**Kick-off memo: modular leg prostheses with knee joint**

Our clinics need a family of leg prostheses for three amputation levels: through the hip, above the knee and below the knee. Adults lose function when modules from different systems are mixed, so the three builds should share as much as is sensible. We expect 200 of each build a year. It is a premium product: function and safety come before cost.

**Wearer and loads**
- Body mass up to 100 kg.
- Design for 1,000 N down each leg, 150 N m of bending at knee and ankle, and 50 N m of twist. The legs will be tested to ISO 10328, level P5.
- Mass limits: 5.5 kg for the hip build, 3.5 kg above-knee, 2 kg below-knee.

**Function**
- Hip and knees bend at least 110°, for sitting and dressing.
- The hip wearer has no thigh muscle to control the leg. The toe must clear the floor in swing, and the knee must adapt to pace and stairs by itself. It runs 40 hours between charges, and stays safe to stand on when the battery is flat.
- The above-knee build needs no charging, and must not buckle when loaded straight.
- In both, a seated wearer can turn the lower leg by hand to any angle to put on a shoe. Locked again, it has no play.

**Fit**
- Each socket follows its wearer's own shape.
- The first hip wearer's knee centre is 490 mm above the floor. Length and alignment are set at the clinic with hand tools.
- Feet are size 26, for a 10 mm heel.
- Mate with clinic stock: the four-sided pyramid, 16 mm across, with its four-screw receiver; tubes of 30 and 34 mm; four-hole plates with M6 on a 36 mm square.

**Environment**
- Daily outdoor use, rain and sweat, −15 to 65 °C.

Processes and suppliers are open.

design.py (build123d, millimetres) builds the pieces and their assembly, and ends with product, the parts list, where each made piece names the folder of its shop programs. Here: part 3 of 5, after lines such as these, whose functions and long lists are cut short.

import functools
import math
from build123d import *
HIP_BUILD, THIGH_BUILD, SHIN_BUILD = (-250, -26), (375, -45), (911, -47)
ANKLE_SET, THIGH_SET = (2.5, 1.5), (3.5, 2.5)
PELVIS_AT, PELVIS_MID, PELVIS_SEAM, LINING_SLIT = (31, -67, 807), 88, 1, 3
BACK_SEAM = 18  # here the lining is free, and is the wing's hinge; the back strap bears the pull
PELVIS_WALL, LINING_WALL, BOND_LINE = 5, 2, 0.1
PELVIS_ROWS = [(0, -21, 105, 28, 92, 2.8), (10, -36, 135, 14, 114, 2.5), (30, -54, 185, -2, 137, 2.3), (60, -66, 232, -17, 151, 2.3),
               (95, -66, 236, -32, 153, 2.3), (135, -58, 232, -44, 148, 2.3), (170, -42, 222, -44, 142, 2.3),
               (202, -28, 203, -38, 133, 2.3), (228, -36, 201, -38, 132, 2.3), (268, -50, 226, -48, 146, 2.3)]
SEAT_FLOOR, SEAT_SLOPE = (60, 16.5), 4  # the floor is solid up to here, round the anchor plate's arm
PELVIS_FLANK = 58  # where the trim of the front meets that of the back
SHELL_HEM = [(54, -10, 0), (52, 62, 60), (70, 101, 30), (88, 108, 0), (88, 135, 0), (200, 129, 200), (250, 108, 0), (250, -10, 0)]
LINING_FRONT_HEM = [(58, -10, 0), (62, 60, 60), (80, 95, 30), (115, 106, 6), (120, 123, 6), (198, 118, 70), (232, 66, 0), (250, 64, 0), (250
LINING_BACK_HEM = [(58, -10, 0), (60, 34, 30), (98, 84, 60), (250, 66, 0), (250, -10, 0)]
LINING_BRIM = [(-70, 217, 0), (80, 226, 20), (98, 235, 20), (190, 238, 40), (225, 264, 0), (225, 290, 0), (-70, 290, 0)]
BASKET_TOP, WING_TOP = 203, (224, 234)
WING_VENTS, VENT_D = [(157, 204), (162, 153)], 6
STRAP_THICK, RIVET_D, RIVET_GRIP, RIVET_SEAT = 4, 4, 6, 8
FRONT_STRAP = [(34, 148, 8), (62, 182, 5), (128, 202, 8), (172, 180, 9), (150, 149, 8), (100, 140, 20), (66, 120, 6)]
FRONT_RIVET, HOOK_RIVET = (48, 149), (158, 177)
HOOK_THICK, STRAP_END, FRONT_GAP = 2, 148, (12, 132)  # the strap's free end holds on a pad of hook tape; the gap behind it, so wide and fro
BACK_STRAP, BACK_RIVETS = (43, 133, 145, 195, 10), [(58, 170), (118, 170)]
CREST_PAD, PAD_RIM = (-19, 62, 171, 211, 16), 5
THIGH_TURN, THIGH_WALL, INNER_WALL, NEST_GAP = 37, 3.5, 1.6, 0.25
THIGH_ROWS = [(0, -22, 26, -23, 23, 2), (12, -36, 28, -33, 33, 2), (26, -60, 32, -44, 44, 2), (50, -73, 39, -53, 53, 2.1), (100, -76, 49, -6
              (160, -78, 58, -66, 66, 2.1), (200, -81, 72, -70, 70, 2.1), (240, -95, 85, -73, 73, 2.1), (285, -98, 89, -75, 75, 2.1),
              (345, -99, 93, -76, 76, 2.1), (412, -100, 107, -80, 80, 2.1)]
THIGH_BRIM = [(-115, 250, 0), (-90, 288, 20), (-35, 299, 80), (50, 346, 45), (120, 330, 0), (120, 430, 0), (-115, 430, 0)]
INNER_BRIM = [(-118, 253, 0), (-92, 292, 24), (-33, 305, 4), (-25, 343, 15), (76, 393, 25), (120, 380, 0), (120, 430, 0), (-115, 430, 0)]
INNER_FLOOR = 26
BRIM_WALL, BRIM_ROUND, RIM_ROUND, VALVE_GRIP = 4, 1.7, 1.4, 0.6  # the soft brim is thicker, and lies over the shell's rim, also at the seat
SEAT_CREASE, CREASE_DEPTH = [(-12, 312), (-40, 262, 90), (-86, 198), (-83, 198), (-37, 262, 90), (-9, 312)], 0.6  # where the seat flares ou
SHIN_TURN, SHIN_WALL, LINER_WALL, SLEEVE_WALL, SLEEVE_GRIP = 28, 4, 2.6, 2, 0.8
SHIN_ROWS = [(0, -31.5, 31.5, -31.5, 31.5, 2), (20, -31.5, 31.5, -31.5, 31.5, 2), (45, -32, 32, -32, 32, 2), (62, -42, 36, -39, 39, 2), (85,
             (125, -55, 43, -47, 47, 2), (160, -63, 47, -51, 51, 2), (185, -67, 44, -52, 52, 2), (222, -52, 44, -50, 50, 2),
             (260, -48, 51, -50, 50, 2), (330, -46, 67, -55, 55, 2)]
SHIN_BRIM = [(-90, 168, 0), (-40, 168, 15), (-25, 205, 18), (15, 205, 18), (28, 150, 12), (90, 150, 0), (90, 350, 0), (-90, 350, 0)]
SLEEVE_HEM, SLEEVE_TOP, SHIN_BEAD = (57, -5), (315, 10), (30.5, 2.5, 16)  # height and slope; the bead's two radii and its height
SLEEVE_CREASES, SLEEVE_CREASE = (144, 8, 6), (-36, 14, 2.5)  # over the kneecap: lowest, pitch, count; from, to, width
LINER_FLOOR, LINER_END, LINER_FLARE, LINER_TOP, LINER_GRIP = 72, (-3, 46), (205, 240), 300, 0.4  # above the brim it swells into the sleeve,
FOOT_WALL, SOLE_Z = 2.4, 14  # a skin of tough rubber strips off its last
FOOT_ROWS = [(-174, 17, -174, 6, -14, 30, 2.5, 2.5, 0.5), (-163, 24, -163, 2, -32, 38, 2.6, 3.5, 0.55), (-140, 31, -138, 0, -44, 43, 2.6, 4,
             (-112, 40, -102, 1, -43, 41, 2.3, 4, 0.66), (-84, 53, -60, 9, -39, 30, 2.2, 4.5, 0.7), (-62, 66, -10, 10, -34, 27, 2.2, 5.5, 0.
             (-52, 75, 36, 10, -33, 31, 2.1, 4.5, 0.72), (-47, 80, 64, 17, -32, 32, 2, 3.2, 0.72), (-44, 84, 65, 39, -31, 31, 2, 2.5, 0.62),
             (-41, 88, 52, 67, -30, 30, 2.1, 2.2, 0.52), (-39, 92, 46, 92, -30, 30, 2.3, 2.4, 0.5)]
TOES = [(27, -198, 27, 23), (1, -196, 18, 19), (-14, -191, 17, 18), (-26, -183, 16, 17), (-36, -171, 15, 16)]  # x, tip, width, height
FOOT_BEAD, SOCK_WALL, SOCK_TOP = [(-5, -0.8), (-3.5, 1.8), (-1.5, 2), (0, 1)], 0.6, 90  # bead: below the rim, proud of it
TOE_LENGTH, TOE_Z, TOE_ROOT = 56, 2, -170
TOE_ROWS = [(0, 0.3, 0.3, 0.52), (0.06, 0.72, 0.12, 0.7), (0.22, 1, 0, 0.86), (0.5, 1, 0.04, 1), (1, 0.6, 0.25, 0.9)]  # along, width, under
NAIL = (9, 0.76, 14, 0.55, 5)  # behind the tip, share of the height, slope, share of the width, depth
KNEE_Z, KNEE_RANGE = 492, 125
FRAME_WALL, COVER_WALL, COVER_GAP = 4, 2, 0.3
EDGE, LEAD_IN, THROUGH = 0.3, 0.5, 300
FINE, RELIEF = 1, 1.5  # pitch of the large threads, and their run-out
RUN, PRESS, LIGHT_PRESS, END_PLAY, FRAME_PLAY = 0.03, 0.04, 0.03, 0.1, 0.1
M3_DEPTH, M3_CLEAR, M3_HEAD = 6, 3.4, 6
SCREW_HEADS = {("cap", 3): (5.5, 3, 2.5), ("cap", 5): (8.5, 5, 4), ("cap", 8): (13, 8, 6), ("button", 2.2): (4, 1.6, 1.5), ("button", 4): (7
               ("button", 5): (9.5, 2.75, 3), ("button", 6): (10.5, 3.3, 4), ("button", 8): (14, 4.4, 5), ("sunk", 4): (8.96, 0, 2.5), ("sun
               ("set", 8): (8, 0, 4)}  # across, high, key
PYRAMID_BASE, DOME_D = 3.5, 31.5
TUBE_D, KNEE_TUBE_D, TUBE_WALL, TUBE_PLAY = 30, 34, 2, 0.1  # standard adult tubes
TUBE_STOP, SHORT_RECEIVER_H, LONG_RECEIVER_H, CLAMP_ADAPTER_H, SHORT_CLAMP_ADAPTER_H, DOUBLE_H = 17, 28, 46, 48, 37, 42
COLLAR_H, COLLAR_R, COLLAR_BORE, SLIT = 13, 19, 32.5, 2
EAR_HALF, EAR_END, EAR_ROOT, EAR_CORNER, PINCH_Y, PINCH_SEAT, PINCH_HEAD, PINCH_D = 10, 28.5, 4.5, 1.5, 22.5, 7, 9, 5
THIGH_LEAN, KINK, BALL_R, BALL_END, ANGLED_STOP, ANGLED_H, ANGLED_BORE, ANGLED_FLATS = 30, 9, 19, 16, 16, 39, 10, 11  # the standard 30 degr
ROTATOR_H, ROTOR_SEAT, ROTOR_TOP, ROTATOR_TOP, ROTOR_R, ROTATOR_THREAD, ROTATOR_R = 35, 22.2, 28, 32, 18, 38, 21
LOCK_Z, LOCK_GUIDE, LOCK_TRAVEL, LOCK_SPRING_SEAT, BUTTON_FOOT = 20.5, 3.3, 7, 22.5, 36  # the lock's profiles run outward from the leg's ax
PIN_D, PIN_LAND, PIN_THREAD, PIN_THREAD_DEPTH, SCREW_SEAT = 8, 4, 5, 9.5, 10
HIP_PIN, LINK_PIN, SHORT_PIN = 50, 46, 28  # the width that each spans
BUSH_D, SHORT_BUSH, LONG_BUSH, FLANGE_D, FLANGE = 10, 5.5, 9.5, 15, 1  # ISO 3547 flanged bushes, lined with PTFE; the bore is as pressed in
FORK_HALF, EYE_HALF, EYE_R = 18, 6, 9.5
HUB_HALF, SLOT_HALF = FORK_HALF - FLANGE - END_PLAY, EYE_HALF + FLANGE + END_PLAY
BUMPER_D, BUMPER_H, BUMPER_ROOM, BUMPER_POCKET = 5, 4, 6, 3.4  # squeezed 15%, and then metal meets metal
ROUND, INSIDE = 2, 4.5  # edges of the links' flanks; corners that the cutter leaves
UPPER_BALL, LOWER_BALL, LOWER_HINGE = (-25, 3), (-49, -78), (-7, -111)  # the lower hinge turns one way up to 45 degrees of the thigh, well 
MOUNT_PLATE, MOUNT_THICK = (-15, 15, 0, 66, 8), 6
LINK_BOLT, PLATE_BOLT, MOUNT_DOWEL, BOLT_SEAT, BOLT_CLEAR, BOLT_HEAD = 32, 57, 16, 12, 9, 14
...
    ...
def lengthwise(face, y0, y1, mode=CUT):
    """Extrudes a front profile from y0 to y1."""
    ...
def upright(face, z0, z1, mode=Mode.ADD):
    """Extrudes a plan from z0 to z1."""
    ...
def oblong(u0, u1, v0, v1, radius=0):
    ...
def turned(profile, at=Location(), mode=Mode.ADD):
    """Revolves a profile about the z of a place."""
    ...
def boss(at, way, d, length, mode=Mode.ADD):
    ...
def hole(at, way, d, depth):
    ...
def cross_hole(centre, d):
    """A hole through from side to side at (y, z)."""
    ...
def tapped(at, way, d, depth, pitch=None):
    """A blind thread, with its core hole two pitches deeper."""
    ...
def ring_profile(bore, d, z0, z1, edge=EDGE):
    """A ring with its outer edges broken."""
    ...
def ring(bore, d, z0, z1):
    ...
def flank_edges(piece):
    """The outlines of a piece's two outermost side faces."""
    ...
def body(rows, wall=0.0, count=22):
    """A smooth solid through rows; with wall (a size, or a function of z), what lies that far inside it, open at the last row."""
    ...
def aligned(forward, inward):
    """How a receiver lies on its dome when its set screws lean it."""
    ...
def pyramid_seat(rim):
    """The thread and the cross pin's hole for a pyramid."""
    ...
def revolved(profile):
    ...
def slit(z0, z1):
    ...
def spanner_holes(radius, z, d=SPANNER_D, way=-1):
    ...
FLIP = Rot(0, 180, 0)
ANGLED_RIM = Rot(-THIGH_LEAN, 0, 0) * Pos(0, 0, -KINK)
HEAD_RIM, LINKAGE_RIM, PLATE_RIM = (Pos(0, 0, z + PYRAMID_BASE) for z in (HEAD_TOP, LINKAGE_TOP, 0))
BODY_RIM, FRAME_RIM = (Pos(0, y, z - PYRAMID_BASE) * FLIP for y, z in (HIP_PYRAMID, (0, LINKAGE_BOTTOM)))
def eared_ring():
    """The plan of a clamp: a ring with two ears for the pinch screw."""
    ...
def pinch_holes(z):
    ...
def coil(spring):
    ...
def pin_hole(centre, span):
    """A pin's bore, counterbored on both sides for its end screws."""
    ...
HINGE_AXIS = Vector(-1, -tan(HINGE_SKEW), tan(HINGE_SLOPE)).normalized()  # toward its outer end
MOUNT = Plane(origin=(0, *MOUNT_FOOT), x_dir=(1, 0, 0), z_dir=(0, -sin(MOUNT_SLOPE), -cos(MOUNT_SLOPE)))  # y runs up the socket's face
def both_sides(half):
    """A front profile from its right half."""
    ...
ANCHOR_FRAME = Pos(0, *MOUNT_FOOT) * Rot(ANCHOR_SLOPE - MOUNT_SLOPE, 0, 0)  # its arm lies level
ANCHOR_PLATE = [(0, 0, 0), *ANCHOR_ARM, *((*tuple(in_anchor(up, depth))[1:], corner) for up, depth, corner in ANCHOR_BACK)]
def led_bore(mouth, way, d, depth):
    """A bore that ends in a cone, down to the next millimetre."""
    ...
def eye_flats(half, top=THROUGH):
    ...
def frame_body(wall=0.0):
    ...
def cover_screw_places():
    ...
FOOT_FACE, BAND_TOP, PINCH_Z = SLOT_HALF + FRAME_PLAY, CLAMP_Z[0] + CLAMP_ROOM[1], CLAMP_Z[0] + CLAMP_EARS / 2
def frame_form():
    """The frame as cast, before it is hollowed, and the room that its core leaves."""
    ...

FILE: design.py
def make_knee_frame():
    # The foundry rounds the core's edges, which are drawn sharp
    form, room = frame_form()
    with BuildPart() as piece:
        add(form)
        add(room, mode=CUT)
        across(outline(FRAME_SEAM), THROUGH, mode=CUT)
        hole((0, 0, CLAMP_Z[1]), (0, 0, -1), 2 * (COLLAR_R + BOND_LINE), THROUGH)
        hole((0, 0, CLAMP_Z[0]), (0, 0, 1), *CLAMP_ROOM)
        across(oblong(0, THROUGH, -THROUGH, BAND_TOP), CLAMP_WAY, mode=CUT)
        hole((0, PINCH_Y, PINCH_Z), (1, 0, 0), PINCH_HEAD + 1, THROUGH)
        lengthwise(belt([(0, z, CELL_PAD[1] + 1) for z in CELL_PAD[2:]]), CELL_PAD[0], 0)
        for floor, end in HEAD_ROOMS:
            lengthwise(oblong(-BOSS_FACE, BOSS_FACE, end, THROUGH, HEAD_ROOM_CORNER), floor, THROUGH)
        lengthwise(oblong(-FOOT_FACE, FOOT_FACE, CLAMP_Z[1], DAMPER_FOOT[1] + FOOT_BOSS_D, FOOT_CORNER), DAMPER_FOOT[0] - FOOT_BOSS_D / 2 - 1, THROUGH)
        upright(oblong(*STOP_PAD), STOP_TOP, STOP_TOP + CAST_STOCK, CUT)
        cross_hole((0, 0), SHAFT_STEP)
        hole((0, 0, 0), (1, 0, 0), SHAFT_D, THROUGH)
        cross_hole(DAMPER_FOOT, PIN_D)
        for s in (1, -1):
            hole((s * SHAFT_HALF, 0, 0), (s, 0, 0), BOSS_D + 2, SHAFT_HALF)
            hole((s * LINK_PIN / 2, *DAMPER_FOOT), (s, 0, 0), FOOT_SEAT_D, SHAFT_HALF)
            hole((s * KNEE_BUMPER[0], KNEE_BUMPER[1], STOP_TOP), (0, 0, -1), BUMPER_ROOM, BUMPER_POCKET)
        for p in cover_screw_places():
            hole(p, (0, 1, 0), SPOT_FACE, SHAFT_HALF)
            tapped(p, (0, -1, 0), 3, M3_DEPTH)
    return piece.part


def make_board_holder():
    """An insulating tray with two grooves and a roof against drips: the main board slides in from the rear, and the cover's finger shuts it in."""
    x, y, z = MAIN_BOARD_AT
    length, width, thick = MAIN_BOARD
    between = (z - length / 2 + RAIL[1], z + length / 2 - RAIL[1])
    with BuildPart() as piece:
        across(oblong(*HOLDER_Y, z - length / 2 - RAIL[0], z + length / 2 + RAIL[0]), -RAIL[2], -THROUGH)
        across(oblong(HOLDER_Y[0], y + width / 2, z + length / 2 + RAIL[0] - BOARD_ROOF[1], z + length / 2 + RAIL[0]), BOARD_ROOF[0], -THROUGH)
        add(frame_body(FRAME_WALL + BOND_LINE), mode=Mode.INTERSECT)
        lengthwise(Pos(BOND_LINE, 0) * outline(both_sides(BEAD_FACE)), -THROUGH, THROUGH, Mode.INTERSECT)
        across(oblong(-THROUGH, THROUGH, *between), x + thick, 0, CUT)
        across(oblong(y - width / 2, THROUGH, *between), x - LEAD_IN, 0, CUT)
        across(oblong(y - width / 2, THROUGH, z - length / 2 - BOARD_PLAY, z + length / 2 + BOARD_PLAY), x, x + thick + BOARD_PLAY, CUT)
    return piece.part


def make_rear_cover():
    with BuildPart() as room:
        add(frame_body(COVER_WALL))
        hole((0, SOCKET_FACE - SOCKET_WALL, SOCKET_Z), (0, 1, 0), SOCKET_WELL + 2 * COVER_WALL, SHAFT_HALF)
    with BuildPart() as posts:
        for p in cover_screw_places():
            boss(p, (0, 1, 0), COVER_BOSS_D, SHAFT_HALF)
        lengthwise(oblong(*BOARD_FINGER), MAIN_BOARD_AT[1] + MAIN_BOARD[1] / 2 + BOARD_PLAY, THROUGH, Mode.ADD)
        add(frame_body(COVER_WALL / 2), mode=Mode.INTERSECT)
    with BuildPart() as piece:
        add(frame_body())
        across(Pos(COVER_GAP, COVER_GAP) * outline(FRAME_SEAM), THROUGH, mode=Mode.INTERSECT)
        split(bisect_by=Plane.XY.offset(COVER_TOP), keep=Keep.BOTTOM)
        add(room.part, mode=CUT)
        add(posts.part)
        for p in cover_screw_places():
            hole(p, (0, 1, 0), M3_CLEAR, SHAFT_HALF)
            hole(p + (0, COVER_CLAMP, 0), (0, 1, 0), M3_HEAD, SHAFT_HALF)
        hole((0, SOCKET_FACE, SOCKET_Z), (0, 1, 0), SOCKET_WELL, SHAFT_HALF)
        hole((0, SOCKET_FACE, SOCKET_Z), (0, -1, 0), SOCKET_THREAD + 0.3, SOCKET_LENGTH)
    return piece.part


def make_knee_head():
    with BuildPart() as piece:
        across(outline(KNEE_HEAD), HEAD_HALF)
        upright(oblong(-THROUGH, THROUGH, -THROUGH, 0) - oblong(-HEAD_HALF, HEAD_HALF, HEAD_NOSE, THROUGH, HEAD_NOSE_R), HEAD_CHIN, THROUGH, CUT)
        lengthwise(oblong(-SLOT_HALF, SLOT_HALF, -THROUGH, THROUGH), HEAD_SLOT_FLOOR, THROUGH)
        lengthwise(oblong(-SLOT_HALF, SLOT_HALF, *EYE_POCKET[1:]), EYE_POCKET[0], THROUGH)
        cross_hole(*CHIN_RELIEF)
        cross_hole((0, 0), NEEDLE_D - PRESS)
        hole((-HEAD_HALF, 0, 0), (1, 0, 0), MAGNET[1] + BOND_LINE, MAGNET[2])
        pin_hole(DAMPER_TOP, SHORT_PIN)
        pyramid_seat(HEAD_RIM)
    return piece.part


def make_axle_cap():
    return revolved(AXLE_CAP)


def make_thrust_washer():
    return revolved(THRUST_WASHER)


def make_tube_clamp():
    height = CLAMP_Z[1] - CLAMP_Z[0]
    with BuildPart() as piece:
        boss((0, 0, 0), (0, 0, 1), 2 * COLLAR_R, height)
        upright(eared_ring(), 0, CLAMP_EARS)
        hole((0, 0, 0), (0, 0, 1), CLAMP_BORE, height - CLAMP_LIP)
        for at, d in ((JACK_AT, JACK_THREAD + 0.1), CLAMP_DRAIN):
            hole((*at, 0), (0, 0, 1), d, height)
        slit(0, CLAMP_BAND)
        with BuildSketch(Plane.XY.offset(CLAMP_BAND)):
            with Locations((0, CROSS_SLIT[2])):
                SlotCenterToCenter(2 * CROSS_SLIT[1], CROSS_SLIT[0])
        extrude(amount=SLIT, mode=CUT)
        pinch_holes(CLAMP_EARS / 2)
    return piece.part


def make_cell_saddle():
    """Bonded to a milled pad of the frame; the cell stands on its floor, and its two springy lips grip the cell."""
    (y, z), bore = CELL_AT, CELL[0] - SADDLE_GRIP
    with BuildPart() as piece:
        boss((0, y, CLAMP_Z[1] + BOND_LINE), (0, 0, 1), bore + 2 * SADDLE_WALL, SADDLE_H)
        hole((0, y, z), (0, 0, 1), bore, CELL[1])
        across(oblong(CELL_PAD[0], y + SADDLE_LIP, -THROUGH, 0), THROUGH, mode=Mode.INTERSECT)
    return piece.part


def valve_places():
    return [(s * VALVE_AT[0], VALVE_AT[1]) for s in (1, -1)]


def make_knee_cylinder():
    """Each side of the valve block joins the two chambers through a check valve and a rotary valve. A relief valve between them limits the stance pressure.
    It opens into the flexion side's gallery, which never bears pressure; there a closed-cell sponge takes up the oil's expansion."""
    with BuildPart() as piece:
        upright(oblong(*BLOCK), *BLOCK_Z)
        across(outline([(-BLOCK[2], THROUGH), (-BLOCK[2], VALVE_BLOCK_TOP), (BLOCK_STEP - BLOCK_CHAMFER, VALVE_BLOCK_TOP), (BLOCK_STEP, VALVE_BLOCK_TOP - BLOCK_CHAMFER),
                        (BLOCK_STEP, BULGE_Z[1]), (THROUGH, BULGE_Z[1]), (THROUGH, THROUGH)]), THROUGH, mode=CUT)
        upright(outline(BULGE), *BULGE_Z)
        hole((0, 0, 0), (0, 0, 1), BORE, THROUGH)
        for z, way, depth, seat in zip(BLOCK_Z, (1, -1), BORE_THREAD_DEPTHS, SEAT_DEPTHS):
            hole((0, 0, z), (0, 0, way), BORE_THREAD, depth)
            led_bore((0, 0, z), (0, 0, way), BORE_THREAD - FINE, depth + RELIEF)
            led_bore((0, 0, z), (0, 0, way), GLAND_SEAT, seat)
        hole((0, RELIEF_Y, PORT_Z[0] - KNEE_PORT_D / 2 - EDGE), (0, 0, 1), CHECK_VALVE[0], THROUGH)
        hole((0, PORT_END, PORT_Z[0]), (0, 1, 0), KNEE_PORT_D, THROUGH)
        hole((0, VALVE_AT[1], RELIEF_WAY), (1, 0, 0), KNEE_PORT_D, THROUGH)
        hole(DRAIN_MOUTH, (-1, 0, 0), DRAIN_WAY, BLOCK[1] + VALVE_AT[0])
        hole(DRAIN_MOUTH, (-1, 0, 0), *PORT_PLUG)
        hole((STORE_END, *STORE), (1, 0, 0), KNEE_FILL[0] - KNEE_FILL[1], THROUGH)
        hole((BULGE_HALF, *STORE), (-1, 0, 0), KNEE_FILL[0], KNEE_FILL_DEPTH)
        for x, y in valve_places():
            hole((x, y, 0), (0, 0, 1), KNEE_PORT_D, THROUGH)
            hole((x, y, BLOCK_Z[0]), (0, 0, 1), *COLLAR_ROOM)
            hole((x, y, 0), (0, 0, 1), VALVE_D, VALVE_GALLERY[0])
            hole((x, y, 0), (0, 0, 1), CHECK_VALVE[0], VALVE_GALLERY[1])
            for z in PORT_Z:
                hole((x, PORT_END, z), (0, 1, 0), KNEE_PORT_D, THROUGH)
        tapped((0, SERVO_SCREW[0], BLOCK_Z[0]), (0, 0, 1), 3, M3_DEPTH)
    return piece.part


def make_gland():
    with BuildPart() as piece:
        turned(GLAND)
        spanner_holes(GLAND_SPANNER, 0)
    return piece.part


def make_piston():
    return revolved(PISTON)


def make_piston_rod():
    with BuildPart() as piece:
        turned(PISTON_ROD)
        eye_flats(EYE_HALF)
        cross_hole((0, 0), BUSH_D)
    return piece.part


def make_tail_rod():
    with BuildPart() as piece:
        turned(TAIL_ROD)
        spanner_holes(TAIL_SPANNER[0], -TAIL_LENGTH, TAIL_SPANNER[1], way=1)
    return piece.part


def make_spring_housing():
    with BuildPart() as piece:
        turned(SPRING_HOUSING)
        eye_flats(EYE_HALF, HOUSING_FLAT)
        cross_hole((0, 0), BUSH_D)
    return piece.part


def make_extension_spring():
    return coil(KNEE_SPRING)


def make_extension_spool():
    """Its core bears the stance pressure, and is shut off from the drain groove."""
    with BuildPart() as piece:
        turned(VALVE)
        hole((0, -VALVE_D, VALVE_PORT_Z), (0, 1, 0), VALVE_PORT, 2 * VALVE_D)
        across(oblong(-VALVE_SLOT[0] / 2, VALVE_SLOT[0] / 2, 0, VALVE[0][1] + VALVE_SLOT[1]), THROUGH, mode=CUT)
    return piece.part

def make_rotary_valve():
    with BuildPart() as piece:
        add(make_extension_spool())
        hole((0, 0, DRAIN_MOUTH[2]), (0, 1, 0), DRAIN_D, VALVE_D)
        upright(oblong(-VALVE_STOP[0] / 2, VALVE_D, -VALVE_D, VALVE_STOP[0] / 2 + END_PLAY), STOP_SECTOR[1], STOP_SECTOR[2], CUT)
        boss((0, 0, STOP_SECTOR[1]), (0, 0, 1), 2 * STOP_SECTOR[0], STOP_SECTOR[2] - STOP_SECTOR[1])
    return piece.part


def make_valve_coupler():
    with BuildPart() as piece:
        turned(COUPLER)
        lengthwise(oblong(-VALVE_SLOT[0] / 2, VALVE_SLOT[0] / 2, 0, MOTOR_TANG[1]), -THROUGH, THROUGH)
        for s in (1, -1):
            across(oblong(*sorted((s * TANG / 2, s * VALVE_D)), VALVE[0][1] - END_PLAY, THROUGH), THROUGH, mode=CUT)
    return piece.part


def make_valve_retainer():
    with BuildPart() as piece:
        upright(oblong(*SERVO_CASE), SERVO_Z[1], BLOCK_Z[0])
        boss((0, *SERVO_SCREW), (0, 0, 1), RETAINER_POST, SERVO_Z[1] - SERVO_SCREW[1])
        hole((0, SERVO_SCREW[0], 0), (0, 0, 1), RETAINER_HOLES[0], THROUGH)
        for x, y in valve_places():
            hole((x, y, 0), (0, 0, 1), RETAINER_HOLES[1], THROUGH)
        hole((SERVO_CASE[1], VALVE_AT[1], VALVE_STOP_AT[1]), (-1, 0, 0), VALVE_STOP_HOLE, SERVO_CASE[1] - VALVE_AT[0])
    return piece.part


def make_servo_case():
    with BuildPart() as piece:
        upright(oblong(*SERVO_CASE), *SERVO_Z)
        hole((0, 0, 0), (0, 0, 1), BORE + 1, THROUGH)
        for x, y in valve_places():
            hole((x, y, MOTOR_Z[0]), (0, 0, 1), MOTOR_D + BOND_LINE, THROUGH)
            hole((x, y, COUPLING_ROOM[1]), (0, 0, 1), COUPLING_ROOM[0], THROUGH)
            hole((x, y, MOTOR_Z[0] + LEAD_HOLE / 2), (x, 0, 0), LEAD_HOLE, THROUGH)
            hole((math.copysign(SERVO_BOARD_SCREWS[0], x), SERVO_CASE[3], SERVO_BOARD_SCREWS[1]), (0, -1, 0), *BOARD_PILOT)
        hole((0, SERVO_SCREW[0], 0), (0, 0, 1), RETAINER_POST + 0.2, THROUGH)
        hole((0, SERVO_SCREW[0], 0), (0, 0, 1), M3_HEAD, SERVO_SCREW[1])
    return piece.part


def make_main_board():
    with BuildPart() as piece:
        with BuildSketch():
            Rectangle(*MAIN_BOARD[:2])
        extrude(amount=MAIN_BOARD[2])
    return piece.part


def servo_board_holes():
    return [(s * SERVO_BOARD_SCREWS[0], SERVO_BOARD_SCREWS[1] - SERVO_BOARD_Z) for s in (1, -1)]


def make_servo_board():
    with BuildPart() as piece:
        with BuildSketch():
            Rectangle(*SERVO_BOARD[:2])
            with Locations(*servo_board_holes()):
                Circle(BOARD_HOLE / 2, mode=CUT)
        extrude(amount=SERVO_BOARD[2])
    return piece.part


# ======================================================================== linkage knee
def make_linkage_head():
    hinge = Vector(*TOP_REAR)
    shoulder = hinge + (Vector(*REAR_BACK[0][:2]) - hinge).rotate(Axis.Z, REAR_SWING)
    with BuildPart() as piece:
        across(outline(LINKAGE_HEAD), HUB_HALF)
        for s in (1, -1):
            across(outline([*HEAD_FLANK, (shoulder.X, shoulder.Y), (THROUGH, 0)]), s * TONGUE_HALF, s * THROUGH, CUT)
        lengthwise(oblong(-LUG_SLOT[0], LUG_SLOT[0], -THROUGH, THROUGH), LUG_SLOT[1], THROUGH)
        cross_hole(TOP_FRONT, BUSH_D)
        cross_hole(TOP_REAR, BUSH_D)
        cross_hole(LUG, DOWEL_HOLE)
        pyramid_seat(LINKAGE_RIM)
        for s in (1, -1):
            hole((s * LINKAGE_BUMPER[0], LINKAGE_HEAD[0][0], LINKAGE_BUMPER[1]), (0, 1, 0), BUMPER_ROOM, BUMPER_POCKET)
    return piece.part


def make_linkage_front_link():
    with BuildPart() as piece:
        across(outline(FRONT_LINK_FACE + FRONT_CHEEK), LINKAGE_HALF)
        across(outline(FRONT_HUB), HUB_HALF)
        lengthwise(oblong(-FORK_HALF, FORK_HALF, WEB_FOOT, WEB_STEP, INSIDE + 1), WEB_FLOORS[0], THROUGH)
        lengthwise(oblong(-FORK_HALF, FORK_HALF, WEB_FOOT, THROUGH, INSIDE + 1), WEB_FLOORS[1], THROUGH)
        lengthwise(oblong(-ROD_WAY[0], ROD_WAY[0], -THROUGH, WEB_FOOT), ROD_WAY[1], THROUGH)
        cross_hole(TOP_FRONT, PIN_D)
        cross_hole(LOW_FRONT, BUSH_D)
    return piece.part


def make_linkage_rear_link():
    """Two cheeks and a web across their backs."""
    with BuildPart() as piece:
        across(outline(LINKAGE_REAR), HUB_HALF)
        lengthwise(oblong(-REAR_INSIDE, REAR_INSIDE, -THROUGH, THROUGH), -THROUGH, REAR_WEB[0])
        for span in ((-THROUGH, REAR_WEB[1]), (REAR_WEB[2], THROUGH)):
            lengthwise(oblong(-REAR_INSIDE, REAR_INSIDE, *span, INSIDE), -THROUGH, THROUGH)
        for z in REAR_HOLES:
            hole((0, 0, z), (0, 1, 0), REAR_HOLE_D, THROUGH)
        pin_hole(TOP_REAR, SHORT_PIN)
        cross_hole(LOW_REAR, BUSH_D)
    return piece.part


def make_linkage_frame():
    with BuildPart() as piece:
        across(outline(LINKAGE_FRAME), LINKAGE_HALF)
        fillet(flank_edges(piece), ROUND)
        for window in FRAME_WINDOWS:
            across(belt(window), THROUGH, mode=CUT)
        lengthwise(oblong(-FORK_HALF, FORK_HALF, FRAME_FLOOR, 0, INSIDE + 1), -THROUGH, THROUGH)
        cross_hole(LOW_FRONT, PIN_D)
        cross_hole(LOW_REAR, PIN_D)
        cross_hole(LUG_FOOT, DOWEL_HOLE)
        pyramid_seat(FRAME_RIM)
    return piece.part


def linkage_cover(rows, seat):
    """A crowned shield whose back is bedded on a link's front."""
    with BuildPart() as piece:
        add(body(rows, count=10))
        across(outline(seat), THROUGH, mode=CUT)
    return piece.part


def make_upper_cover():
    seat = [(THROUGH, THROUGH), (FRONT_LINK_FACE[0][0], THROUGH), FRONT_LINK_FACE[0][:2], *FRONT_LINK_FACE[1:], (FRONT_CHEEK[0][0], -THROUGH), (THROUGH, -THROUGH)]
    return hollowed(linkage_cover(UPPER_COVER, seat), creases([oblong(-THROUGH, THROUGH, *COVER_SEAM)], body(UPPER_COVER, CREASE_DEPTH, 10)))


def frame_seat():
    return [(THROUGH, 0), (LINKAGE_FRAME[0][0], 0), *LINKAGE_FRAME[1:3], (THROUGH, LINKAGE_BOTTOM)]


def make_knee_band():
    d, floor, z = BAND_DIMPLE
    with BuildPart() as piece:
        add(linkage_cover(KNEE_BAND, frame_seat()))
        with BuildSketch(front(floor)):
            with Locations((0, z)), GridLocations(*BAND_DIMPLES):
                Circle(d / 2)
        extrude(amount=THROUGH, mode=CUT)
    return piece.part


def make_lower_cover():
    return linkage_cover(LOWER_COVER, frame_seat())


# ======================================================================== sockets
# Lining, inner socket, liner and sleeve are moulded in stock sizes and stretch to the wearer; they are drawn as worn
SHANK = Pos(0, 0, HIP_FOOT_Z) * aligned(*ANKLE_SET)
KNEE_RIM = SHANK * Pos(0, 0, KNEE_Z - HIP_FOOT_Z) * HEAD_RIM
LOWER_ADAPTER = KNEE_RIM * Pos(0, 0, ROTATOR_H) * aligned(*THIGH_SET) * ANGLED_RIM.inverse()
UPPER_ADAPTER = LOWER_ADAPTER * Pos(0, 0, THIGH_TUBE + 2 * ANGLED_STOP) * Rot(180, 0, 0)
HIP_AT = UPPER_ADAPTER * ANGLED_RIM * Rot(0, 0, 180) * (Pos(0, *LOWER_HINGE) * BODY_RIM).inverse()
SOCKET_HIP = Pos(PELVIS_AT).inverse() * HIP_AT
SOCKET_MOUNT = Plane(SOCKET_HIP * MOUNT.location)


@functools.cache
def pelvis(wall=0.0):
    return body(PELVIS_ROWS, wall)


@functools.cache
def on_pelvis(x, z, way):
    """A place on the shell, looking outward: on its front (way -1) or its back (1)."""
    hits = pelvis().find_intersection_points(Axis((x, PELVIS_FLANK, z), (0, way, 0)))
    point, normal = max(hits, key=lambda hit: way * hit[0].Y)
    return toward(point, normal * math.copysign(1, normal.Y * way))


def rivet_places():
    return [on_pelvis(x, z, way) * Pos(0, 0, STRAP_THICK - LEAD_IN) for spots, way in (([FRONT_RIVET, HOOK_RIVET], -1), (BACK_RIVETS, 1)) for x, z in spots]


def rivet_holes():
    seat, shank = RIVET_SEAT / 2, RIVET_D / 2 + 0.1
    for place in rivet_places():
        turned([(0, -2 * RIVET_GRIP), (seat, -2 * RIVET_GRIP), (seat, -RIVET_GRIP), (shank, -RIVET_GRIP), (shank, 0), (seat, 0), (seat, RIVET_GRIP), (0, RIVET_GRIP)], place, CUT)


@functools.cache
def pelvis_inside(wall):
    """What lies that far within the shell's wall and over its solid floor."""
    x, depth, r = PAD_SWELL
    with BuildPart() as room:
        add(pelvis(PELVIS_WALL + wall))
        split(bisect_by=Plane(origin=(0, *SEAT_FLOOR), z_dir=(0, sin(SEAT_SLOPE), cos(SEAT_SLOPE))).offset(wall))
        hole(SOCKET_MOUNT.from_local_coords((x, -PAD_DEPTH, r - depth)), SOCKET_MOUNT.y_dir, 2 * (r + wall), THROUGH)
    return room.part


def back_seam():
    lengthwise(oblong(PELVIS_MID - BACK_SEAM / 2, PELVIS_MID + BACK_SEAM / 2, 0, THROUGH), PELVIS_FLANK, THROUGH)


def make_pelvic_shell():
    """The anchor plate slides into its sheath from the front, and is bonded and screwed there."""
    (_, half, _, top, corner), anchor = MOUNT_PLATE, SOCKET_HIP * ANCHOR_FRAME
    with BuildSketch() as sheath:
        add(outline([*ANCHOR_PLATE[:-1], (-top, ANCHOR_PLATE[-2][1]), (-top, ANCHOR_ARM[0][1])][2:]))
        offset(amount=ANCHOR_PLAY, kind=Kind.INTERSECTION)
    with BuildPart() as piece:
        add(pelvis())
        loft([SOCKET_MOUNT.offset(-depth) * oblong(-half - spread, half + spread, -1, top + spread + 1, corner + spread)
              for depth, spread in ((ANCHOR_PLAY, PAD_MARGIN), (PAD_DEPTH, PAD_MARGIN + PAD_DEPTH / 3))])
        loft([anchor * (front(y) * oblong(-wide, wide, low, high, INSIDE)) for y, wide, low, high in PAD_KEEL], ruled=True)
        add(pelvis_inside(0), mode=CUT)
        lengthwise(outline(SHELL_HEM), -THROUGH, THROUGH)
        lengthwise(oblong(-THROUGH, PELVIS_MID - PELVIS_SEAM / 2, -THROUGH, BASKET_TOP), -THROUGH, THROUGH, Mode.INTERSECT)
        lengthwise(oblong(PELVIS_MID - FRONT_GAP[0], THROUGH, FRONT_GAP[1], THROUGH, INSIDE), -THROUGH, 0)
        back_seam()
        extrude(anchor * (side(0) * sheath.sketch.face()), half + ANCHOR_PLAY, both=True, mode=CUT)
        for up in ANCHOR_SCREWS:
            head = SCREW_HEADS["sunk", 4][0] / 2
            turned([(0, -PAD_MARGIN), (M4_CLEAR / 2, -PAD_MARGIN), (M4_CLEAR / 2, M4_CLEAR / 2 - head), (head, 0), (head, PAD_DEPTH / 2), (0, PAD_DEPTH / 2)],
                   SOCKET_MOUNT.location * Pos(0, up, -ANCHOR_SCREW_SEAT) * FLIP, CUT)
        rivet_holes()
    return piece.part


def make_pelvic_wing():
    seam, flank = PELVIS_MID + PELVIS_SEAM / 2, SHELL_HEM[-1][0] - 1
    with BuildPart() as piece:
        add(pelvis())
        add(pelvis(PELVIS_WALL), mode=CUT)
        lengthwise(outline(SHELL_HEM), -THROUGH, THROUGH)
        lengthwise(outline([(seam, 1), (flank, 1), (flank, WING_TOP[1]), (seam, WING_TOP[0], 8)]), -THROUGH, THROUGH, Mode.INTERSECT)
        back_seam()
        for x, z in WING_VENTS:
            with Locations(on_pelvis(x, z, -1)):
                Cylinder(VENT_D / 2, 3 * PELVIS_WALL, mode=CUT)
        rivet_holes()
    return piece.part


def lining_form():
    """The lining before it is hollowed, and the room inside it."""
    with BuildPart() as form:
        add(pelvis_inside(BOND_LINE))
        lengthwise(outline(LINING_FRONT_HEM), -THROUGH, PELVIS_FLANK)
        lengthwise(outline(LINING_BACK_HEM), PELVIS_FLANK, THROUGH)
        lengthwise(outline(LINING_BRIM), -THROUGH, THROUGH)
        lengthwise(oblong(PELVIS_MID - LINING_SLIT / 2, PELVIS_MID + LINING_SLIT / 2, 0, THROUGH), -THROUGH, 0)
    return form.part, pelvis_inside(BOND_LINE + LINING_WALL)


def hollowed(form, room):
    with BuildPart() as piece:
        add(form)
        add(room, mode=CUT)
    return piece.part


def make_pelvic_lining():
    return hollowed(*lining_form())


def strap(face, way):
    with BuildPart() as piece:
        add(pelvis(-STRAP_THICK))
        lengthwise(face, *sorted((PELVIS_FLANK, way * THROUGH)), Mode.INTERSECT)
        add(pelvis(-BOND_LINE), mode=CUT)
        rivet_holes()
    return piece.part


def make_front_strap():
    with BuildPart() as hooks:
        add(pelvis(-HOOK_THICK))
        split(bisect_by=side(PELVIS_MID - FRONT_GAP[0]))
    return hollowed(strap(outline(FRONT_STRAP) & oblong(0, STRAP_END, 0, THROUGH), -1), hooks.part)


def make_hook_pad():
    """Its end is doubled for the rivet."""
    with BuildPart() as loops:
        lengthwise(oblong(0, STRAP_END + 1, 0, THROUGH), -THROUGH, 0, Mode.ADD)
        add(pelvis(-HOOK_THICK), mode=CUT)
    return hollowed(strap(outline(FRONT_STRAP) & oblong(PELVIS_MID + LINING_SLIT, THROUGH, 0, THROUGH), -1), loops.part)


def make_back_strap():
    return strap(oblong(*BACK_STRAP), 1)


def make_crest_pad():
    y0, y1, z0, z1, corner = CREST_PAD
    with BuildPart() as field:
        across(oblong(y0 + PAD_RIM, y1 - PAD_RIM, z0 + PAD_RIM, z1 - PAD_RIM, corner - PAD_RIM), PELVIS_MID, THROUGH)
        add(pelvis(-STRAP_THICK / 2), mode=CUT)
    with BuildPart() as piece:
        add(pelvis(-STRAP_THICK))
        across(oblong(*CREST_PAD), PELVIS_MID, THROUGH, Mode.INTERSECT)
        add(pelvis(-BOND_LINE), mode=CUT)
        add(field.part, mode=CUT)
    return piece.part


AIR_WAY = Vector(-cos(AIR_VALVE_DIP), 0, -sin(AIR_VALVE_DIP))


def above(solid, z):
    with BuildPart() as piece:
        add(solid)
        split(bisect_by=Plane.XY.offset(z))
    return piece.part


def creases(faces, floor):
    """What shallow grooves take from a socket's front."""
    with BuildPart() as grooves:
        for face in faces:
            lengthwise(face, -THROUGH, -ROUND, Mode.ADD)
        add(floor, mode=CUT)
    return grooves.part


def brim_edges(piece, brim):
    """Where a socket's two walls meet its trimmed brim."""
    line = (front(0) * outline(brim)).outer_wire()
    on_line = lambda p: line.distance_to((p.X, 0, p.Z)) < 0.01
    return [edge for edge in piece.edges().filter_by(GeomType.BSPLINE) if on_line(edge @ 0.3) and on_line(edge @ 0.7)]


def make_thigh_shell():
    room = above(body(THIGH_ROWS, THIGH_WALL, 30), INNER_FLOOR)
    with BuildPart() as piece:
        add(body(THIGH_ROWS, count=30))
        boss(AIR_VALVE_AT, -AIR_WAY, AIR_BOSS, AIR_BOSS / 2)
        add(room, mode=CUT)
        lengthwise(outline(THIGH_BRIM), -THROUGH, THROUGH)
        fillet(brim_edges(piece, THIGH_BRIM), RIM_ROUND)
        add(creases([outline(SEAT_CREASE)], body(THIGH_ROWS, CREASE_DEPTH, 30)), mode=CUT)
        hole((0, 0, 0), (0, 0, 1), 2 * (ANCHOR_R + BOND_LINE), INNER_FLOOR)
        hole((0, 0, INNER_FLOOR), (0, 0, -1), 2 * (ANCHOR_RIM + EDGE), CAP_THICK)
        hole(AIR_VALVE_AT, -AIR_WAY, AIR_SEAT + BOND_LINE, AIR_BOSS / 2)
    return piece.part


@functools.cache
def inner_socket_form():
    with BuildPart() as brim:
        add(body(THIGH_ROWS, THIGH_WALL + NEST_GAP + INNER_WALL - BRIM_WALL, 30))
        lengthwise(Pos(0, NEST_GAP) * outline(THIGH_BRIM), -THROUGH, THROUGH, Mode.INTERSECT)
    with BuildPart() as form:
        add(above(body(THIGH_ROWS, THIGH_WALL + NEST_GAP, 30), INNER_FLOOR))
        add(brim.part)
        add(above(body(THIGH_ROWS, THIGH_WALL + NEST_GAP + INNER_WALL, 30), INNER_FLOOR + INNER_WALL), mode=CUT)
        lengthwise(outline(INNER_BRIM), -THROUGH, THROUGH)
        fillet(brim_edges(form, INNER_BRIM), BRIM_ROUND)
    return form.part


def make_inner_socket():
    """Silicone of 65 Shore A. It grips the air valve's nose, and comes out for washing."""
    with BuildPart() as piece:
        add(inner_socket_form())
        hole(AIR_VALVE_AT, -AIR_WAY, AIR_NOSE - VALVE_GRIP, AIR_BOSS / 2)
    return piece.part


def make_socket_anchor():
    with BuildPart() as piece:
        turned(ANCHOR_BLANK)
        pyramid_seat(Location())
        tapped((0, 0, ANCHOR_END), (0, 0, 1), STUD_D, STUD_HOLE, FINE)
    return piece.part


def make_anchor_cap():
    with BuildPart() as piece:
        turned(ANCHOR_CAP)
        spanner_holes(CAP_SPANNER[0], CAP_THICK, CAP_SPANNER[1])
    return piece.part


@functools.cache
def shin(wall=0.0):
    return body(SHIN_ROWS, wall, 28)


def plate_holes():
    return [(x * PLATE_HOLES / 2, y * PLATE_HOLES / 2) for x in (1, -1) for y in (1, -1)]


def square(half, corner):
    return oblong(-half, half, -half, half, corner)


SQUARED = Rot(0, 0, -SHIN_TURN)  # the leg's own directions in the shin socket
VENT = SQUARED * toward((0, VENT_SEAT, VENT_Z), (0, 1, 0))


def make_shin_shell():
    room, vent = above(shin(SHIN_WALL), SHIN_FLOOR), Axis(VENT)
    with BuildPart() as piece:
        add(shin())
        upright(SQUARED * square(PLATE_HALF, PLATE_CORNER), 0, SHIN_FOOT)
        with Locations((0, 0, SHIN_BEAD[2])):
            Torus(*SHIN_BEAD[:2])
        add(room, mode=CUT)
        lengthwise(outline(SHIN_BRIM), -THROUGH, THROUGH)
        upright(SQUARED * square(BACKING_HALF + 2 * BOND_LINE, BACKING_CORNER), SHIN_FLOOR - BACKING_THICK, LINER_FLOOR, CUT)
        for x, y in plate_holes():
            hole((SQUARED * Pos(x, y)).position, (0, 0, 1), SCREW_SLEEVE[1] + 2 * BOND_LINE, SHIN_FLOOR)
        hole((0, 0, 0), (0, 0, 1), SHIN_CORE, SHIN_FLOOR - BACKING_THICK - SHIN_WALL)
        hole((SQUARED * Pos(0, VENT_R, VENT_Z - VENT_BORE)).position, (0, 0, 1), VENT_BORE, LINER_FLOOR - VENT_Z)
        hole(vent.position, -vent.direction, VENT_BORE - LEAD_IN, VENT_SEAT - VENT_R)
        hole(vent.position, vent.direction, 2 * (EXPULSION_VALVE[1][0] + BOND_LINE), THROUGH)
    return piece.part


def make_backing_plate():
    with BuildPart() as piece:
        upright(square(BACKING_HALF, BACKING_CORNER), -BACKING_THICK, 0)
        with Locations(*plate_holes()):
            Hole(3)
        hole((0, 0, -BACKING_THICK), (0, 0, 1), *BACKING_POCKET)
    return piece.part


def make_screw_sleeve():
    return revolved(ring_profile(*SCREW_SLEEVE, 0.1))


def liner_body(wall):
    """What lies that far inside the liner's skin: round at its end, and swelling to the sleeve above the shell's brim."""
    (low, high), (x, r) = LINER_FLARE, LINER_END

    def depth(z):
        share = min(max((z - low) / (high - low), 0), 1)
        return wall + SHIN_WALL + BOND_LINE - (SHIN_WALL + BOND_LINE - SLEEVE_GRIP + LINER_GRIP) * sin(90 * share) ** 2

    with BuildPart() as piece:
        add(body(SHIN_ROWS, depth, 28))
        turned([(0, wall - r), (r - wall, 0, 0, r - wall), (2 * r, r), (2 * r, THROUGH), (0, THROUGH)], Pos(x, 0, LINER_FLOOR + r), Mode.INTERSECT)
    return piece.part


def liner_form():
    with BuildPart() as form:
        add(liner_body(0))
        split(bisect_by=Plane.XY.offset(LINER_TOP), keep=Keep.BOTTOM)
    return form.part, liner_body(LINER_WALL)


def make_end_pad():
    x, r = LINER_END
    with BuildPart() as piece:
        boss((x, 0, SHIN_FLOOR), (0, 0, 1), *END_PAD)
        with Locations((x, 0, LINER_FLOOR + r)):
            Sphere(r, mode=CUT)
    return piece.part


def make_liner():
    return hollowed(*liner_form())


def sleeve_form():
    with BuildPart() as form:
        add(shin(-SLEEVE_WALL))
        for (z, slope), keep in ((SLEEVE_HEM, Keep.TOP), (SLEEVE_TOP, Keep.BOTTOM)):
            split(bisect_by=Plane(origin=(0, 0, z), z_dir=(sin(slope), 0, cos(slope))), keep=keep)
        (low, pitch, count), (x0, x1, width) = SLEEVE_CREASES, SLEEVE_CREASE
        add(creases([oblong(x0, x1, low + k * pitch, low + k * pitch + width) for k in range(count)], shin(CREASE_DEPTH - SLEEVE_WALL)), mode=CUT)
    return form.part, shin(SLEEVE_GRIP)


def make_sealing_sleeve():
    return hollowed(*sleeve_form())


def make_socket_plate():
    with BuildPart() as piece:
        upright(square(PLATE_HALF, PLATE_CORNER), -PLATE_THICK, 0)
        with Locations(*plate_holes()):
            CounterSinkHole(M6_CLEAR / 2, M6_SINK / 2, counter_sink_angle=90)
        pyramid_seat(PLATE_RIM)
    return piece.part


# ======================================================================== feet
LEAF_Z = SOLE_Z + SOLE_THICK


def toe(x, tip, width, height):
    return body([(tip + TOE_LENGTH * along, TOE_Z + height * top, tip + TOE_LENGTH * along, TOE_Z + height * under, x - width * wide / 2, x + width * wide / 2, 2.3, 2.3, 0.5)
                 for along, wide, under, top in TOE_ROWS], count=12)


@functools.cache
def foot_form():
    """A right foot before it is hollowed, and the room inside it, with lands that seat the sole leaf's heel and its front corners, and a lip over its end."""
    with BuildPart() as form:
        add(body(FOOT_ROWS, count=30))
        y0, top, y1, _, x0, x1, *fullness = FOOT_ROWS[-1]
        add(body([(y0 - out, top + z, y1 + out, top + z, x0 - out, x1 + out, *fullness) for z, out in FOOT_BEAD], count=7))
        for x, tip, width, height in TOES:
            add(toe(x, tip, width, height))
            with BuildSketch(Plane(origin=(x, tip + NAIL[0], TOE_Z + height * NAIL[1]), x_dir=(1, 0, 0), z_dir=(0, -sin(NAIL[2]), cos(NAIL[2])))):
                RectangleRounded(width * NAIL[3], width * NAIL[3], width * NAIL[3] / 3)
            extrude(amount=NAIL[4], mode=CUT)
    with BuildPart() as lands:
        for y0, y1, half in SOLE_LANDS:
            across(oblong(y0, y1, -1, SOLE_Z + SOLE_SEAT), half)
        upright(outline(SOLE_LEAF), SOLE_Z, THROUGH, CUT)
    with BuildPart() as room:
        add(body(FOOT_ROWS, FOOT_WALL, 30))
        split(bisect_by=front(TOE_ROOT), keep=Keep.BOTTOM)
        add(lands.part, mode=CUT)
        heel, (half, hook, thick) = SOLE_LEAF[0][1] + BOND_LINE, HEEL_CATCH
        across(oblong(heel, THROUGH, 0, LEAF_Z + thick), half, mode=CUT)
        across(oblong(heel - hook, THROUGH, LEAF_Z + BOND_LINE, LEAF_Z + thick), half, mode=CUT)
    return form.part, room.part


@functools.cache
def make_right_foot_shell():
    return hollowed(*foot_form())


def mirrored(right):
    with BuildPart() as piece:
        add(right)
        mirror(about=Plane.YZ, mode=Mode.REPLACE)
    return piece.part


def make_left_foot_shell():
    return mirrored(make_right_foot_shell())


@functools.cache
def make_sock():
    """It keeps the leaves from chafing the shell; what is trodden flat under the sole leaf is left out"""
    with BuildPart() as piece:
        add(body(FOOT_ROWS, FOOT_WALL + BOND_LINE, 30))
        across(oblong(TOE_ROOT + 1, THROUGH, LEAF_Z + HEEL_CATCH[2] + LEAD_IN, SOCK_TOP), THROUGH, mode=Mode.INTERSECT)
        add(body(FOOT_ROWS, FOOT_WALL + BOND_LINE + SOCK_WALL, 30), mode=CUT)
    return piece.part


def make_sole_leaf():
    top = [(y, z, SWELL_BLEND) for y, z in zip(SWELL_SPAN, (SOLE_THICK, SOLE_SWELL, SOLE_SWELL, SOLE_THICK))]
    with BuildPart() as piece:
        across(outline([(THROUGH, 0), (-THROUGH, 0), (-THROUGH, SOLE_THICK), *top, (THROUGH, SOLE_THICK)]), THROUGH)
        upright(outline(SOLE_LEAF), -THROUGH, THROUGH, Mode.INTERSECT)
        for x, y in TOE_SCREWS:
            hole((x, y, 0), (0, 0, 1), 4, SOLE_THICK)
    return piece.part


def inner_line(line, thick):
    """What lies that far over a line from the toes."""
    points = [Vector(*p) for p in line]
    normals = [Vector(a.Y - b.Y, b.X - a.X).normalized() for a, b in zip(points, points[1:])]
    return [tuple(p + (a + b) * (thick / (1 + a.dot(b))))[:2] for p, a, b in zip(points, normals[:1] + normals, normals + normals[-1:])]


def leaf(line, thick, radius, inner=None):
    """The side profile of a leaf whose faces follow two lines from the toes, with that inside radius at each bend."""
    bent = lambda points, r: [points[0], *((*p, r) for p in points[1:-1]), points[-1]]
    return outline(bent(line, radius + thick) + bent(inner or inner_line(line, thick), radius)[::-1])

def keel_z(y, slope=KEEL_SLOPE):
    """The height of a keel's underside where it rises from the sole leaf."""
    return LEAF_Z + (y - KEEL_KNEE) * tan(slope)


KEEL_BACK, WEDGE_TOP = KEEL_FACE + KEEL_THICK, SHIN_FOOT_Z - PYRAMID_BASE
KEEL_LINE = [(KEEL_TIP, LEAF_Z), (KEEL_KNEE, LEAF_Z), (KEEL_BACK, keel_z(KEEL_BACK)), (KEEL_BACK, KEEL_TOP)]
LOW_KEEL_LINE = [(KEEL_TIP, LEAF_Z), (KEEL_KNEE, LEAF_Z), (LOW_KEEL_END, keel_z(LOW_KEEL_END, LOW_KEEL_SLOPE))]
LOW_KEEL_FACE = Plane(origin=(0, KEEL_KNEE, LEAF_Z), x_dir=(1, 0, 0), z_dir=(0, -sin(LOW_KEEL_SLOPE), cos(LOW_KEEL_SLOPE)))
TOE_TOP = inner_line(KEEL_LINE[:2], TOE_THICK)
KEEL_INSIDE = [*TOE_TOP, (KEEL_FACE, keel_z(KEEL_FACE, KEEL_SLOPE + KEEL_TAPER) + TOE_THICK), (KEEL_FACE, KEEL_TOP)]
LOW_KEEL_INSIDE = [*TOE_TOP, tuple(LOW_KEEL_FACE.from_local_coords((0, LOW_KEEL_TAPER, KEEL_THICK)))[1:], inner_line(LOW_KEEL_LINE, KEEL_THICK)[-1]]
WEDGE_FACE = Plane(origin=(0, WEDGE_NOSE, WEDGE_TOP), x_dir=(1, 0, 0), z_dir=(0, -cos(WEDGE_LEAN), -sin(WEDGE_LEAN)))
LEAF_CORNER = WEDGE_NOSE + (WEDGE_TOP - keel_z(WEDGE_NOSE) - KEEL_RISE) / (tan(KEEL_SLOPE) + 1 / tan(WEDGE_LEAN))
FRONT_LEAF_LINE = [*((y, keel_z(y) + KEEL_RISE) for y in (FRONT_LEAF_TIP, LEAF_CORNER)), (WEDGE_NOSE, WEDGE_TOP)]


def toe_holes():
    with Locations(*((x, y, LEAF_Z + TOE_THICK) for x, y in TOE_SCREWS)):
        CounterSinkHole(M4_CLEAR / 2, SCREW_HEADS["sunk", 4][0] / 2, TOE_THICK, counter_sink_angle=90)


def make_keel():
    with BuildPart() as piece:
        across(leaf(KEEL_LINE, KEEL_THICK, KEEL_BEND, KEEL_INSIDE), KEEL_HALF)
        toe_holes()
        for z in KEEL_BOLTS:
            hole((0, KEEL_FACE, z), (0, 1, 0), BOLT_CLEAR, KEEL_THICK)
    return piece.part


def make_low_keel():
    with BuildPart() as piece:
        across(leaf(LOW_KEEL_LINE, KEEL_THICK, KEEL_BEND, LOW_KEEL_INSIDE), LOW_KEEL_HALF)
        toe_holes()
        for up in LOW_KEEL_BOLTS:
            hole(LOW_KEEL_FACE.from_local_coords((0, up, 0)), LOW_KEEL_FACE.z_dir, BOLT_CLEAR, KEEL_THICK)
    return piece.part


def make_front_leaf():
    with BuildPart() as piece:
        across(leaf(FRONT_LEAF_LINE, FRONT_LEAF_THICK, FRONT_LEAF_BEND), FRONT_LEAF_HALF)
        hole(WEDGE_FACE.from_local_coords((0, -FRONT_LEAF_BOLT, 0)), WEDGE_FACE.z_dir, M6_CLEAR, FRONT_LEAF_THICK)
    return piece.part


def foot_adapter(profile, rim, bolts):
    with BuildPart() as piece:
        across(outline(profile), ADAPTER_HALF)
        fillet(flank_edges(piece), ROUND)
        pyramid_seat(Pos(0, 0, rim))
        for bolt in bolts:
            tapped(*bolt)
    return piece.part


KEEL_THREADS = [((0, KEEL_FACE, z), (0, -1, 0), 8, KEEL_THREAD_DEPTH) for z in KEEL_BOLTS]
LOW_KEEL_THREADS = [(LOW_KEEL_FACE.from_local_coords((0, up, KEEL_THICK)), LOW_KEEL_FACE.z_dir, 8, KEEL_THREAD_DEPTH) for up in LOW_KEEL_BOLTS]
FRONT_LEAF_THREAD = (WEDGE_FACE.from_local_coords((0, -FRONT_LEAF_BOLT, 0)), -WEDGE_FACE.z_dir, 6, FRONT_LEAF_THREAD_DEPTH)


def make_tall_foot_adapter():
    return foot_adapter(TALL_ADAPTER, HIP_FOOT_Z, KEEL_THREADS)


def make_wedge_foot_adapter():
    toe_end = WEDGE_NOSE + (WEDGE_TOP - ADAPTER_FOOT) * tan(WEDGE_LEAN)
    corners = [(WEDGE_NOSE, WEDGE_TOP, 0), (toe_end, ADAPTER_FOOT, ADAPTER_CORNER), (KEEL_FACE, ADAPTER_FOOT, ADAPTER_HEEL), (KEEL_FACE, WEDGE_TOP, 0)]
    return foot_adapter(corners, SHIN_FOOT_Z, [*KEEL_THREADS, FRONT_LEAF_THREAD])


def make_low_foot_adapter():
    seat = [(*tuple(LOW_KEEL_FACE.from_local_coords((0, up, KEEL_THICK)))[1:], ADAPTER_CORNER) for up in LOW_ADAPTER_SEAT]
    return foot_adapter(seat + LOW_ADAPTER, THIGH_FOOT_Z, LOW_KEEL_THREADS)


def heel_cushion(span, line, bolts=()):
    """Fills the fork between the sole leaf and a keel, with room for the keel's bolt heads."""
    with BuildPart() as piece:
        across(oblong(*span, SOLE_Z + SOLE_SWELL, CUSHION_TOP), CUSHION_HALF)
        across(outline([line[1], *((*p, KEEL_BEND + KEEL_THICK) for p in line[2:-1]), line[-1], (line[-1][0], THROUGH), (KEEL_KNEE, THROUGH)]), THROUGH, mode=CUT)
        for up in bolts:
            hole(LOW_KEEL_FACE.from_local_coords((0, up, 0)) - (0, 0, BOLT_HEAD / 2), (0, 0, 1), BOLT_HEAD, THROUGH)
    return piece.part


def make_heel_cushion():
    return heel_cushion(CUSHION, KEEL_LINE)


def make_low_heel_cushion():
    return heel_cushion(LOW_CUSHION, LOW_KEEL_LINE, LOW_KEEL_BOLTS)


# ======================================================================== bought parts
def screw(kind, d, length):
    """ISO 4762 cap, ISO 7380 button, ISO 10642 countersunk or ISO 4026 set screw."""
    r, tip = d / 2, min(0.12 * d, 0.6)
    head, high, key = SCREW_HEADS[kind, d]
    top = {"cap": [(r, 0), (head / 2, 0), (head / 2, high, 0.1 * d), (0, high)],
           "button": [(r, 0), (head / 2, 0), (head / 2, 0.15 * high), (key * 0.65, high, 0, 0.6 * head), (0, high)],
           "sunk": [(r, r - head / 2), (head / 2, 0), (0, 0)], "set": [(r, 0), (0, 0)]}[kind]
    with BuildPart() as piece:
        turned([(0, -length), (r - tip, -length), (r, tip - length), *top])
        with BuildSketch(Plane.XY.offset(high)):
            RegularPolygon(key / 2, 6, major_radius=False)
        extrude(amount=-0.45 * d, mode=CUT)
    return piece.part


def rod(d, length, z=0):
    return revolved([(0, z), *ring_profile(0, d, z, z + length)[1:]])


def bush(length):
    r = (BUSH_D + PRESS) / 2
    return revolved([(PIN_D / 2, FLANGE - length), (r - EDGE, FLANGE - length), (r, FLANGE - length + 0.8), (r, 0), (FLANGE_D / 2, 0), (FLANGE_D / 2, FLANGE),
                     (PIN_D / 2 + EDGE, FLANGE), (PIN_D / 2, FLANGE - EDGE)])


def sealing_plug(d, length):
    return rod(d + PRESS, length, -length)


def screw_plug(d, pitch, length):
    """Headless, with a parallel thread that is coated with sealant."""
    with BuildPart() as piece:
        turned([(0, -length), *ring_profile(0, d, -length, 0, pitch / 2)[1:]])
        with BuildSketch():
            RegularPolygon(d / 4, 6, major_radius=False)
        extrude(amount=-length / 2, mode=CUT)
    return piece.part


def make_load_gauge():
    width, height, thick = GAUGE
    bore = KNEE_TUBE_D - 2 * TUBE_WALL - RUN
    with BuildPart() as piece:
        add(ring(bore - 2 * thick, bore, 0, height))
        upright(oblong(-width / 2, width / 2, -bore, 0), 0, height, Mode.INTERSECT)
    return piece.part


def o_ring(bore, cord):
    with BuildPart() as piece:
        Torus((bore + cord) / 2, cord / 2)
    return piece.part


def bearing_ball(bore, outside, width, ring_width, ball):
    r = math.sqrt(ball ** 2 - width ** 2) / 2
    return revolved([(bore / 2, -width / 2), (r, -width / 2), (r, width / 2, 0, ball / 2), (bore / 2, width / 2)])


def bearing_ring(bore, outside, width, ring_width, ball):
    with BuildPart() as piece:
        turned(ring_profile(bore, outside, -ring_width / 2, ring_width / 2))
        Sphere((ball + RUN) / 2, mode=CUT)
    return piece.part


def make_motor():
    with BuildPart() as piece:
        boss((0, 0, MOTOR_Z[0]), (0, 0, 1), MOTOR_D, MOTOR_Z[1] - MOTOR_Z[0])
        hole((0, 0, MOTOR_BEARING), (0, 0, 1), MOTOR_SHAFT + RUN, THROUGH)
    return piece.part


def make_motor_shaft():
    with BuildPart() as piece:
        boss((0, 0, MOTOR_BEARING), (0, 0, 1), MOTOR_SHAFT, MOTOR_TANG[1] - MOTOR_BEARING)
        for s in (1, -1):
            across(oblong(-THROUGH, THROUGH, MOTOR_TANG[0], THROUGH), s * TANG / 2, s * MOTOR_SHAFT, CUT)
    return piece.part


def make_check_valve():
    return revolved(ring_profile(VALVE_PORT, CHECK_VALVE[0] + LIGHT_PRESS, -CHECK_VALVE[1], 0, 0.6))


def make_relief_valve():
    """Drawn shut."""
    return sealing_plug(*CHECK_VALVE)


def make_angle_sensor():
    with BuildPart() as piece:
        Box(*ANGLE_SENSOR)
    return piece.part


def make_charging_socket():
    return revolved(CHARGING_SOCKET)


def panel_nut(thread, flats, height):
    with BuildPart() as piece:
        with BuildSketch():
            RegularPolygon(flats / 2, 6, major_radius=False)
            Circle(thread / 2, mode=CUT)
        extrude(amount=-height)
    return piece.part


def make_air_valve():
    count, circle, r, z = AIR_FLUTES
    with BuildPart() as piece:
        turned(AIR_VALVE)
        with BuildSketch(Plane.XY.offset(z)):
            with PolarLocations(circle, count):
                Circle(r)
        extrude(amount=AIR_BOSS, mode=CUT)
    return piece.part


def make_socket_flap():
    return revolved(SOCKET_FLAP)


# ======================================================================== places
def aimed(frame, start, end):
    """A place at one pivot whose z points at another."""
    return frame * Pos(0, *start) * Rot(-math.degrees(math.atan2(end[0] - start[0], end[1] - start[1])), 0, 0)


def axle(frame, centre=(0, 0)):
    """The middle of a pivot, with z along it."""
    return frame * Pos(0, *centre) * Rot(0, 90, 0)


def up(place, z):
    return place * Pos(0, 0, z)


def ends(*pivots):
    """Both ends of each (pivot, half width), looking outward."""
    return [up(place * turn, half) for place, half in pivots for turn in (Location(), FLIP)]


LEG_1, LEG_2, LEG_3 = (Pos(x, 0, 0) * Rot(0, 0, turn) for x, turn in (HIP_BUILD, THIGH_BUILD, SHIN_BUILD))
FEET = [LEG_1, LEG_2, LEG_3]
FOOT_RIMS = [up(foot, z) for foot, z in zip(FEET, (HIP_FOOT_Z, THIGH_FOOT_Z, SHIN_FOOT_Z))]
ANKLES = [LEG_1 * SHANK, *FOOT_RIMS[1:]]
PELVIS, HIP, KNEE, LINKAGE = LEG_1 * Pos(PELVIS_AT), LEG_1 * HIP_AT, up(ANKLES[0], KNEE_Z - HIP_FOOT_Z), up(LEG_2, LINKAGE_Z)
HIP_BODY, HIP_MOUNT = HIP * Pos(0, *LOWER_HINGE), HIP * MOUNT.location
SLOPING_HINGE = HIP_BODY * Plane(origin=(0, 0, 0), x_dir=HINGE_AXIS * HINGE_AXIS.X - Vector(1, 0, 0), z_dir=HINGE_AXIS).location
ANGLED = [LEG_1 * LOWER_ADAPTER, LEG_1 * UPPER_ADAPTER]
CLAMPS = [LINKAGE * FRAME_RIM, up(ANKLES[2], SHORT_RECEIVER_H + SHORT_TUBE + TUBE_STOP) * FLIP]
COLLARS = [up(ANGLED[0], ANGLED_H - COLLAR_H), up(ANGLED[1], ANGLED_H) * FLIP, up(CLAMPS[0], CLAMP_ADAPTER_H) * FLIP, up(CLAMPS[1], SHORT_CLAMP_ADAPTER_H) * FLIP]
ROTATORS = [LEG_1 * KNEE_RIM, LINKAGE * LINKAGE_RIM * Rot(0, 0, 180)]
LOCKS = [axle(p, (0, LOCK_Z)) for p in ROTATORS]
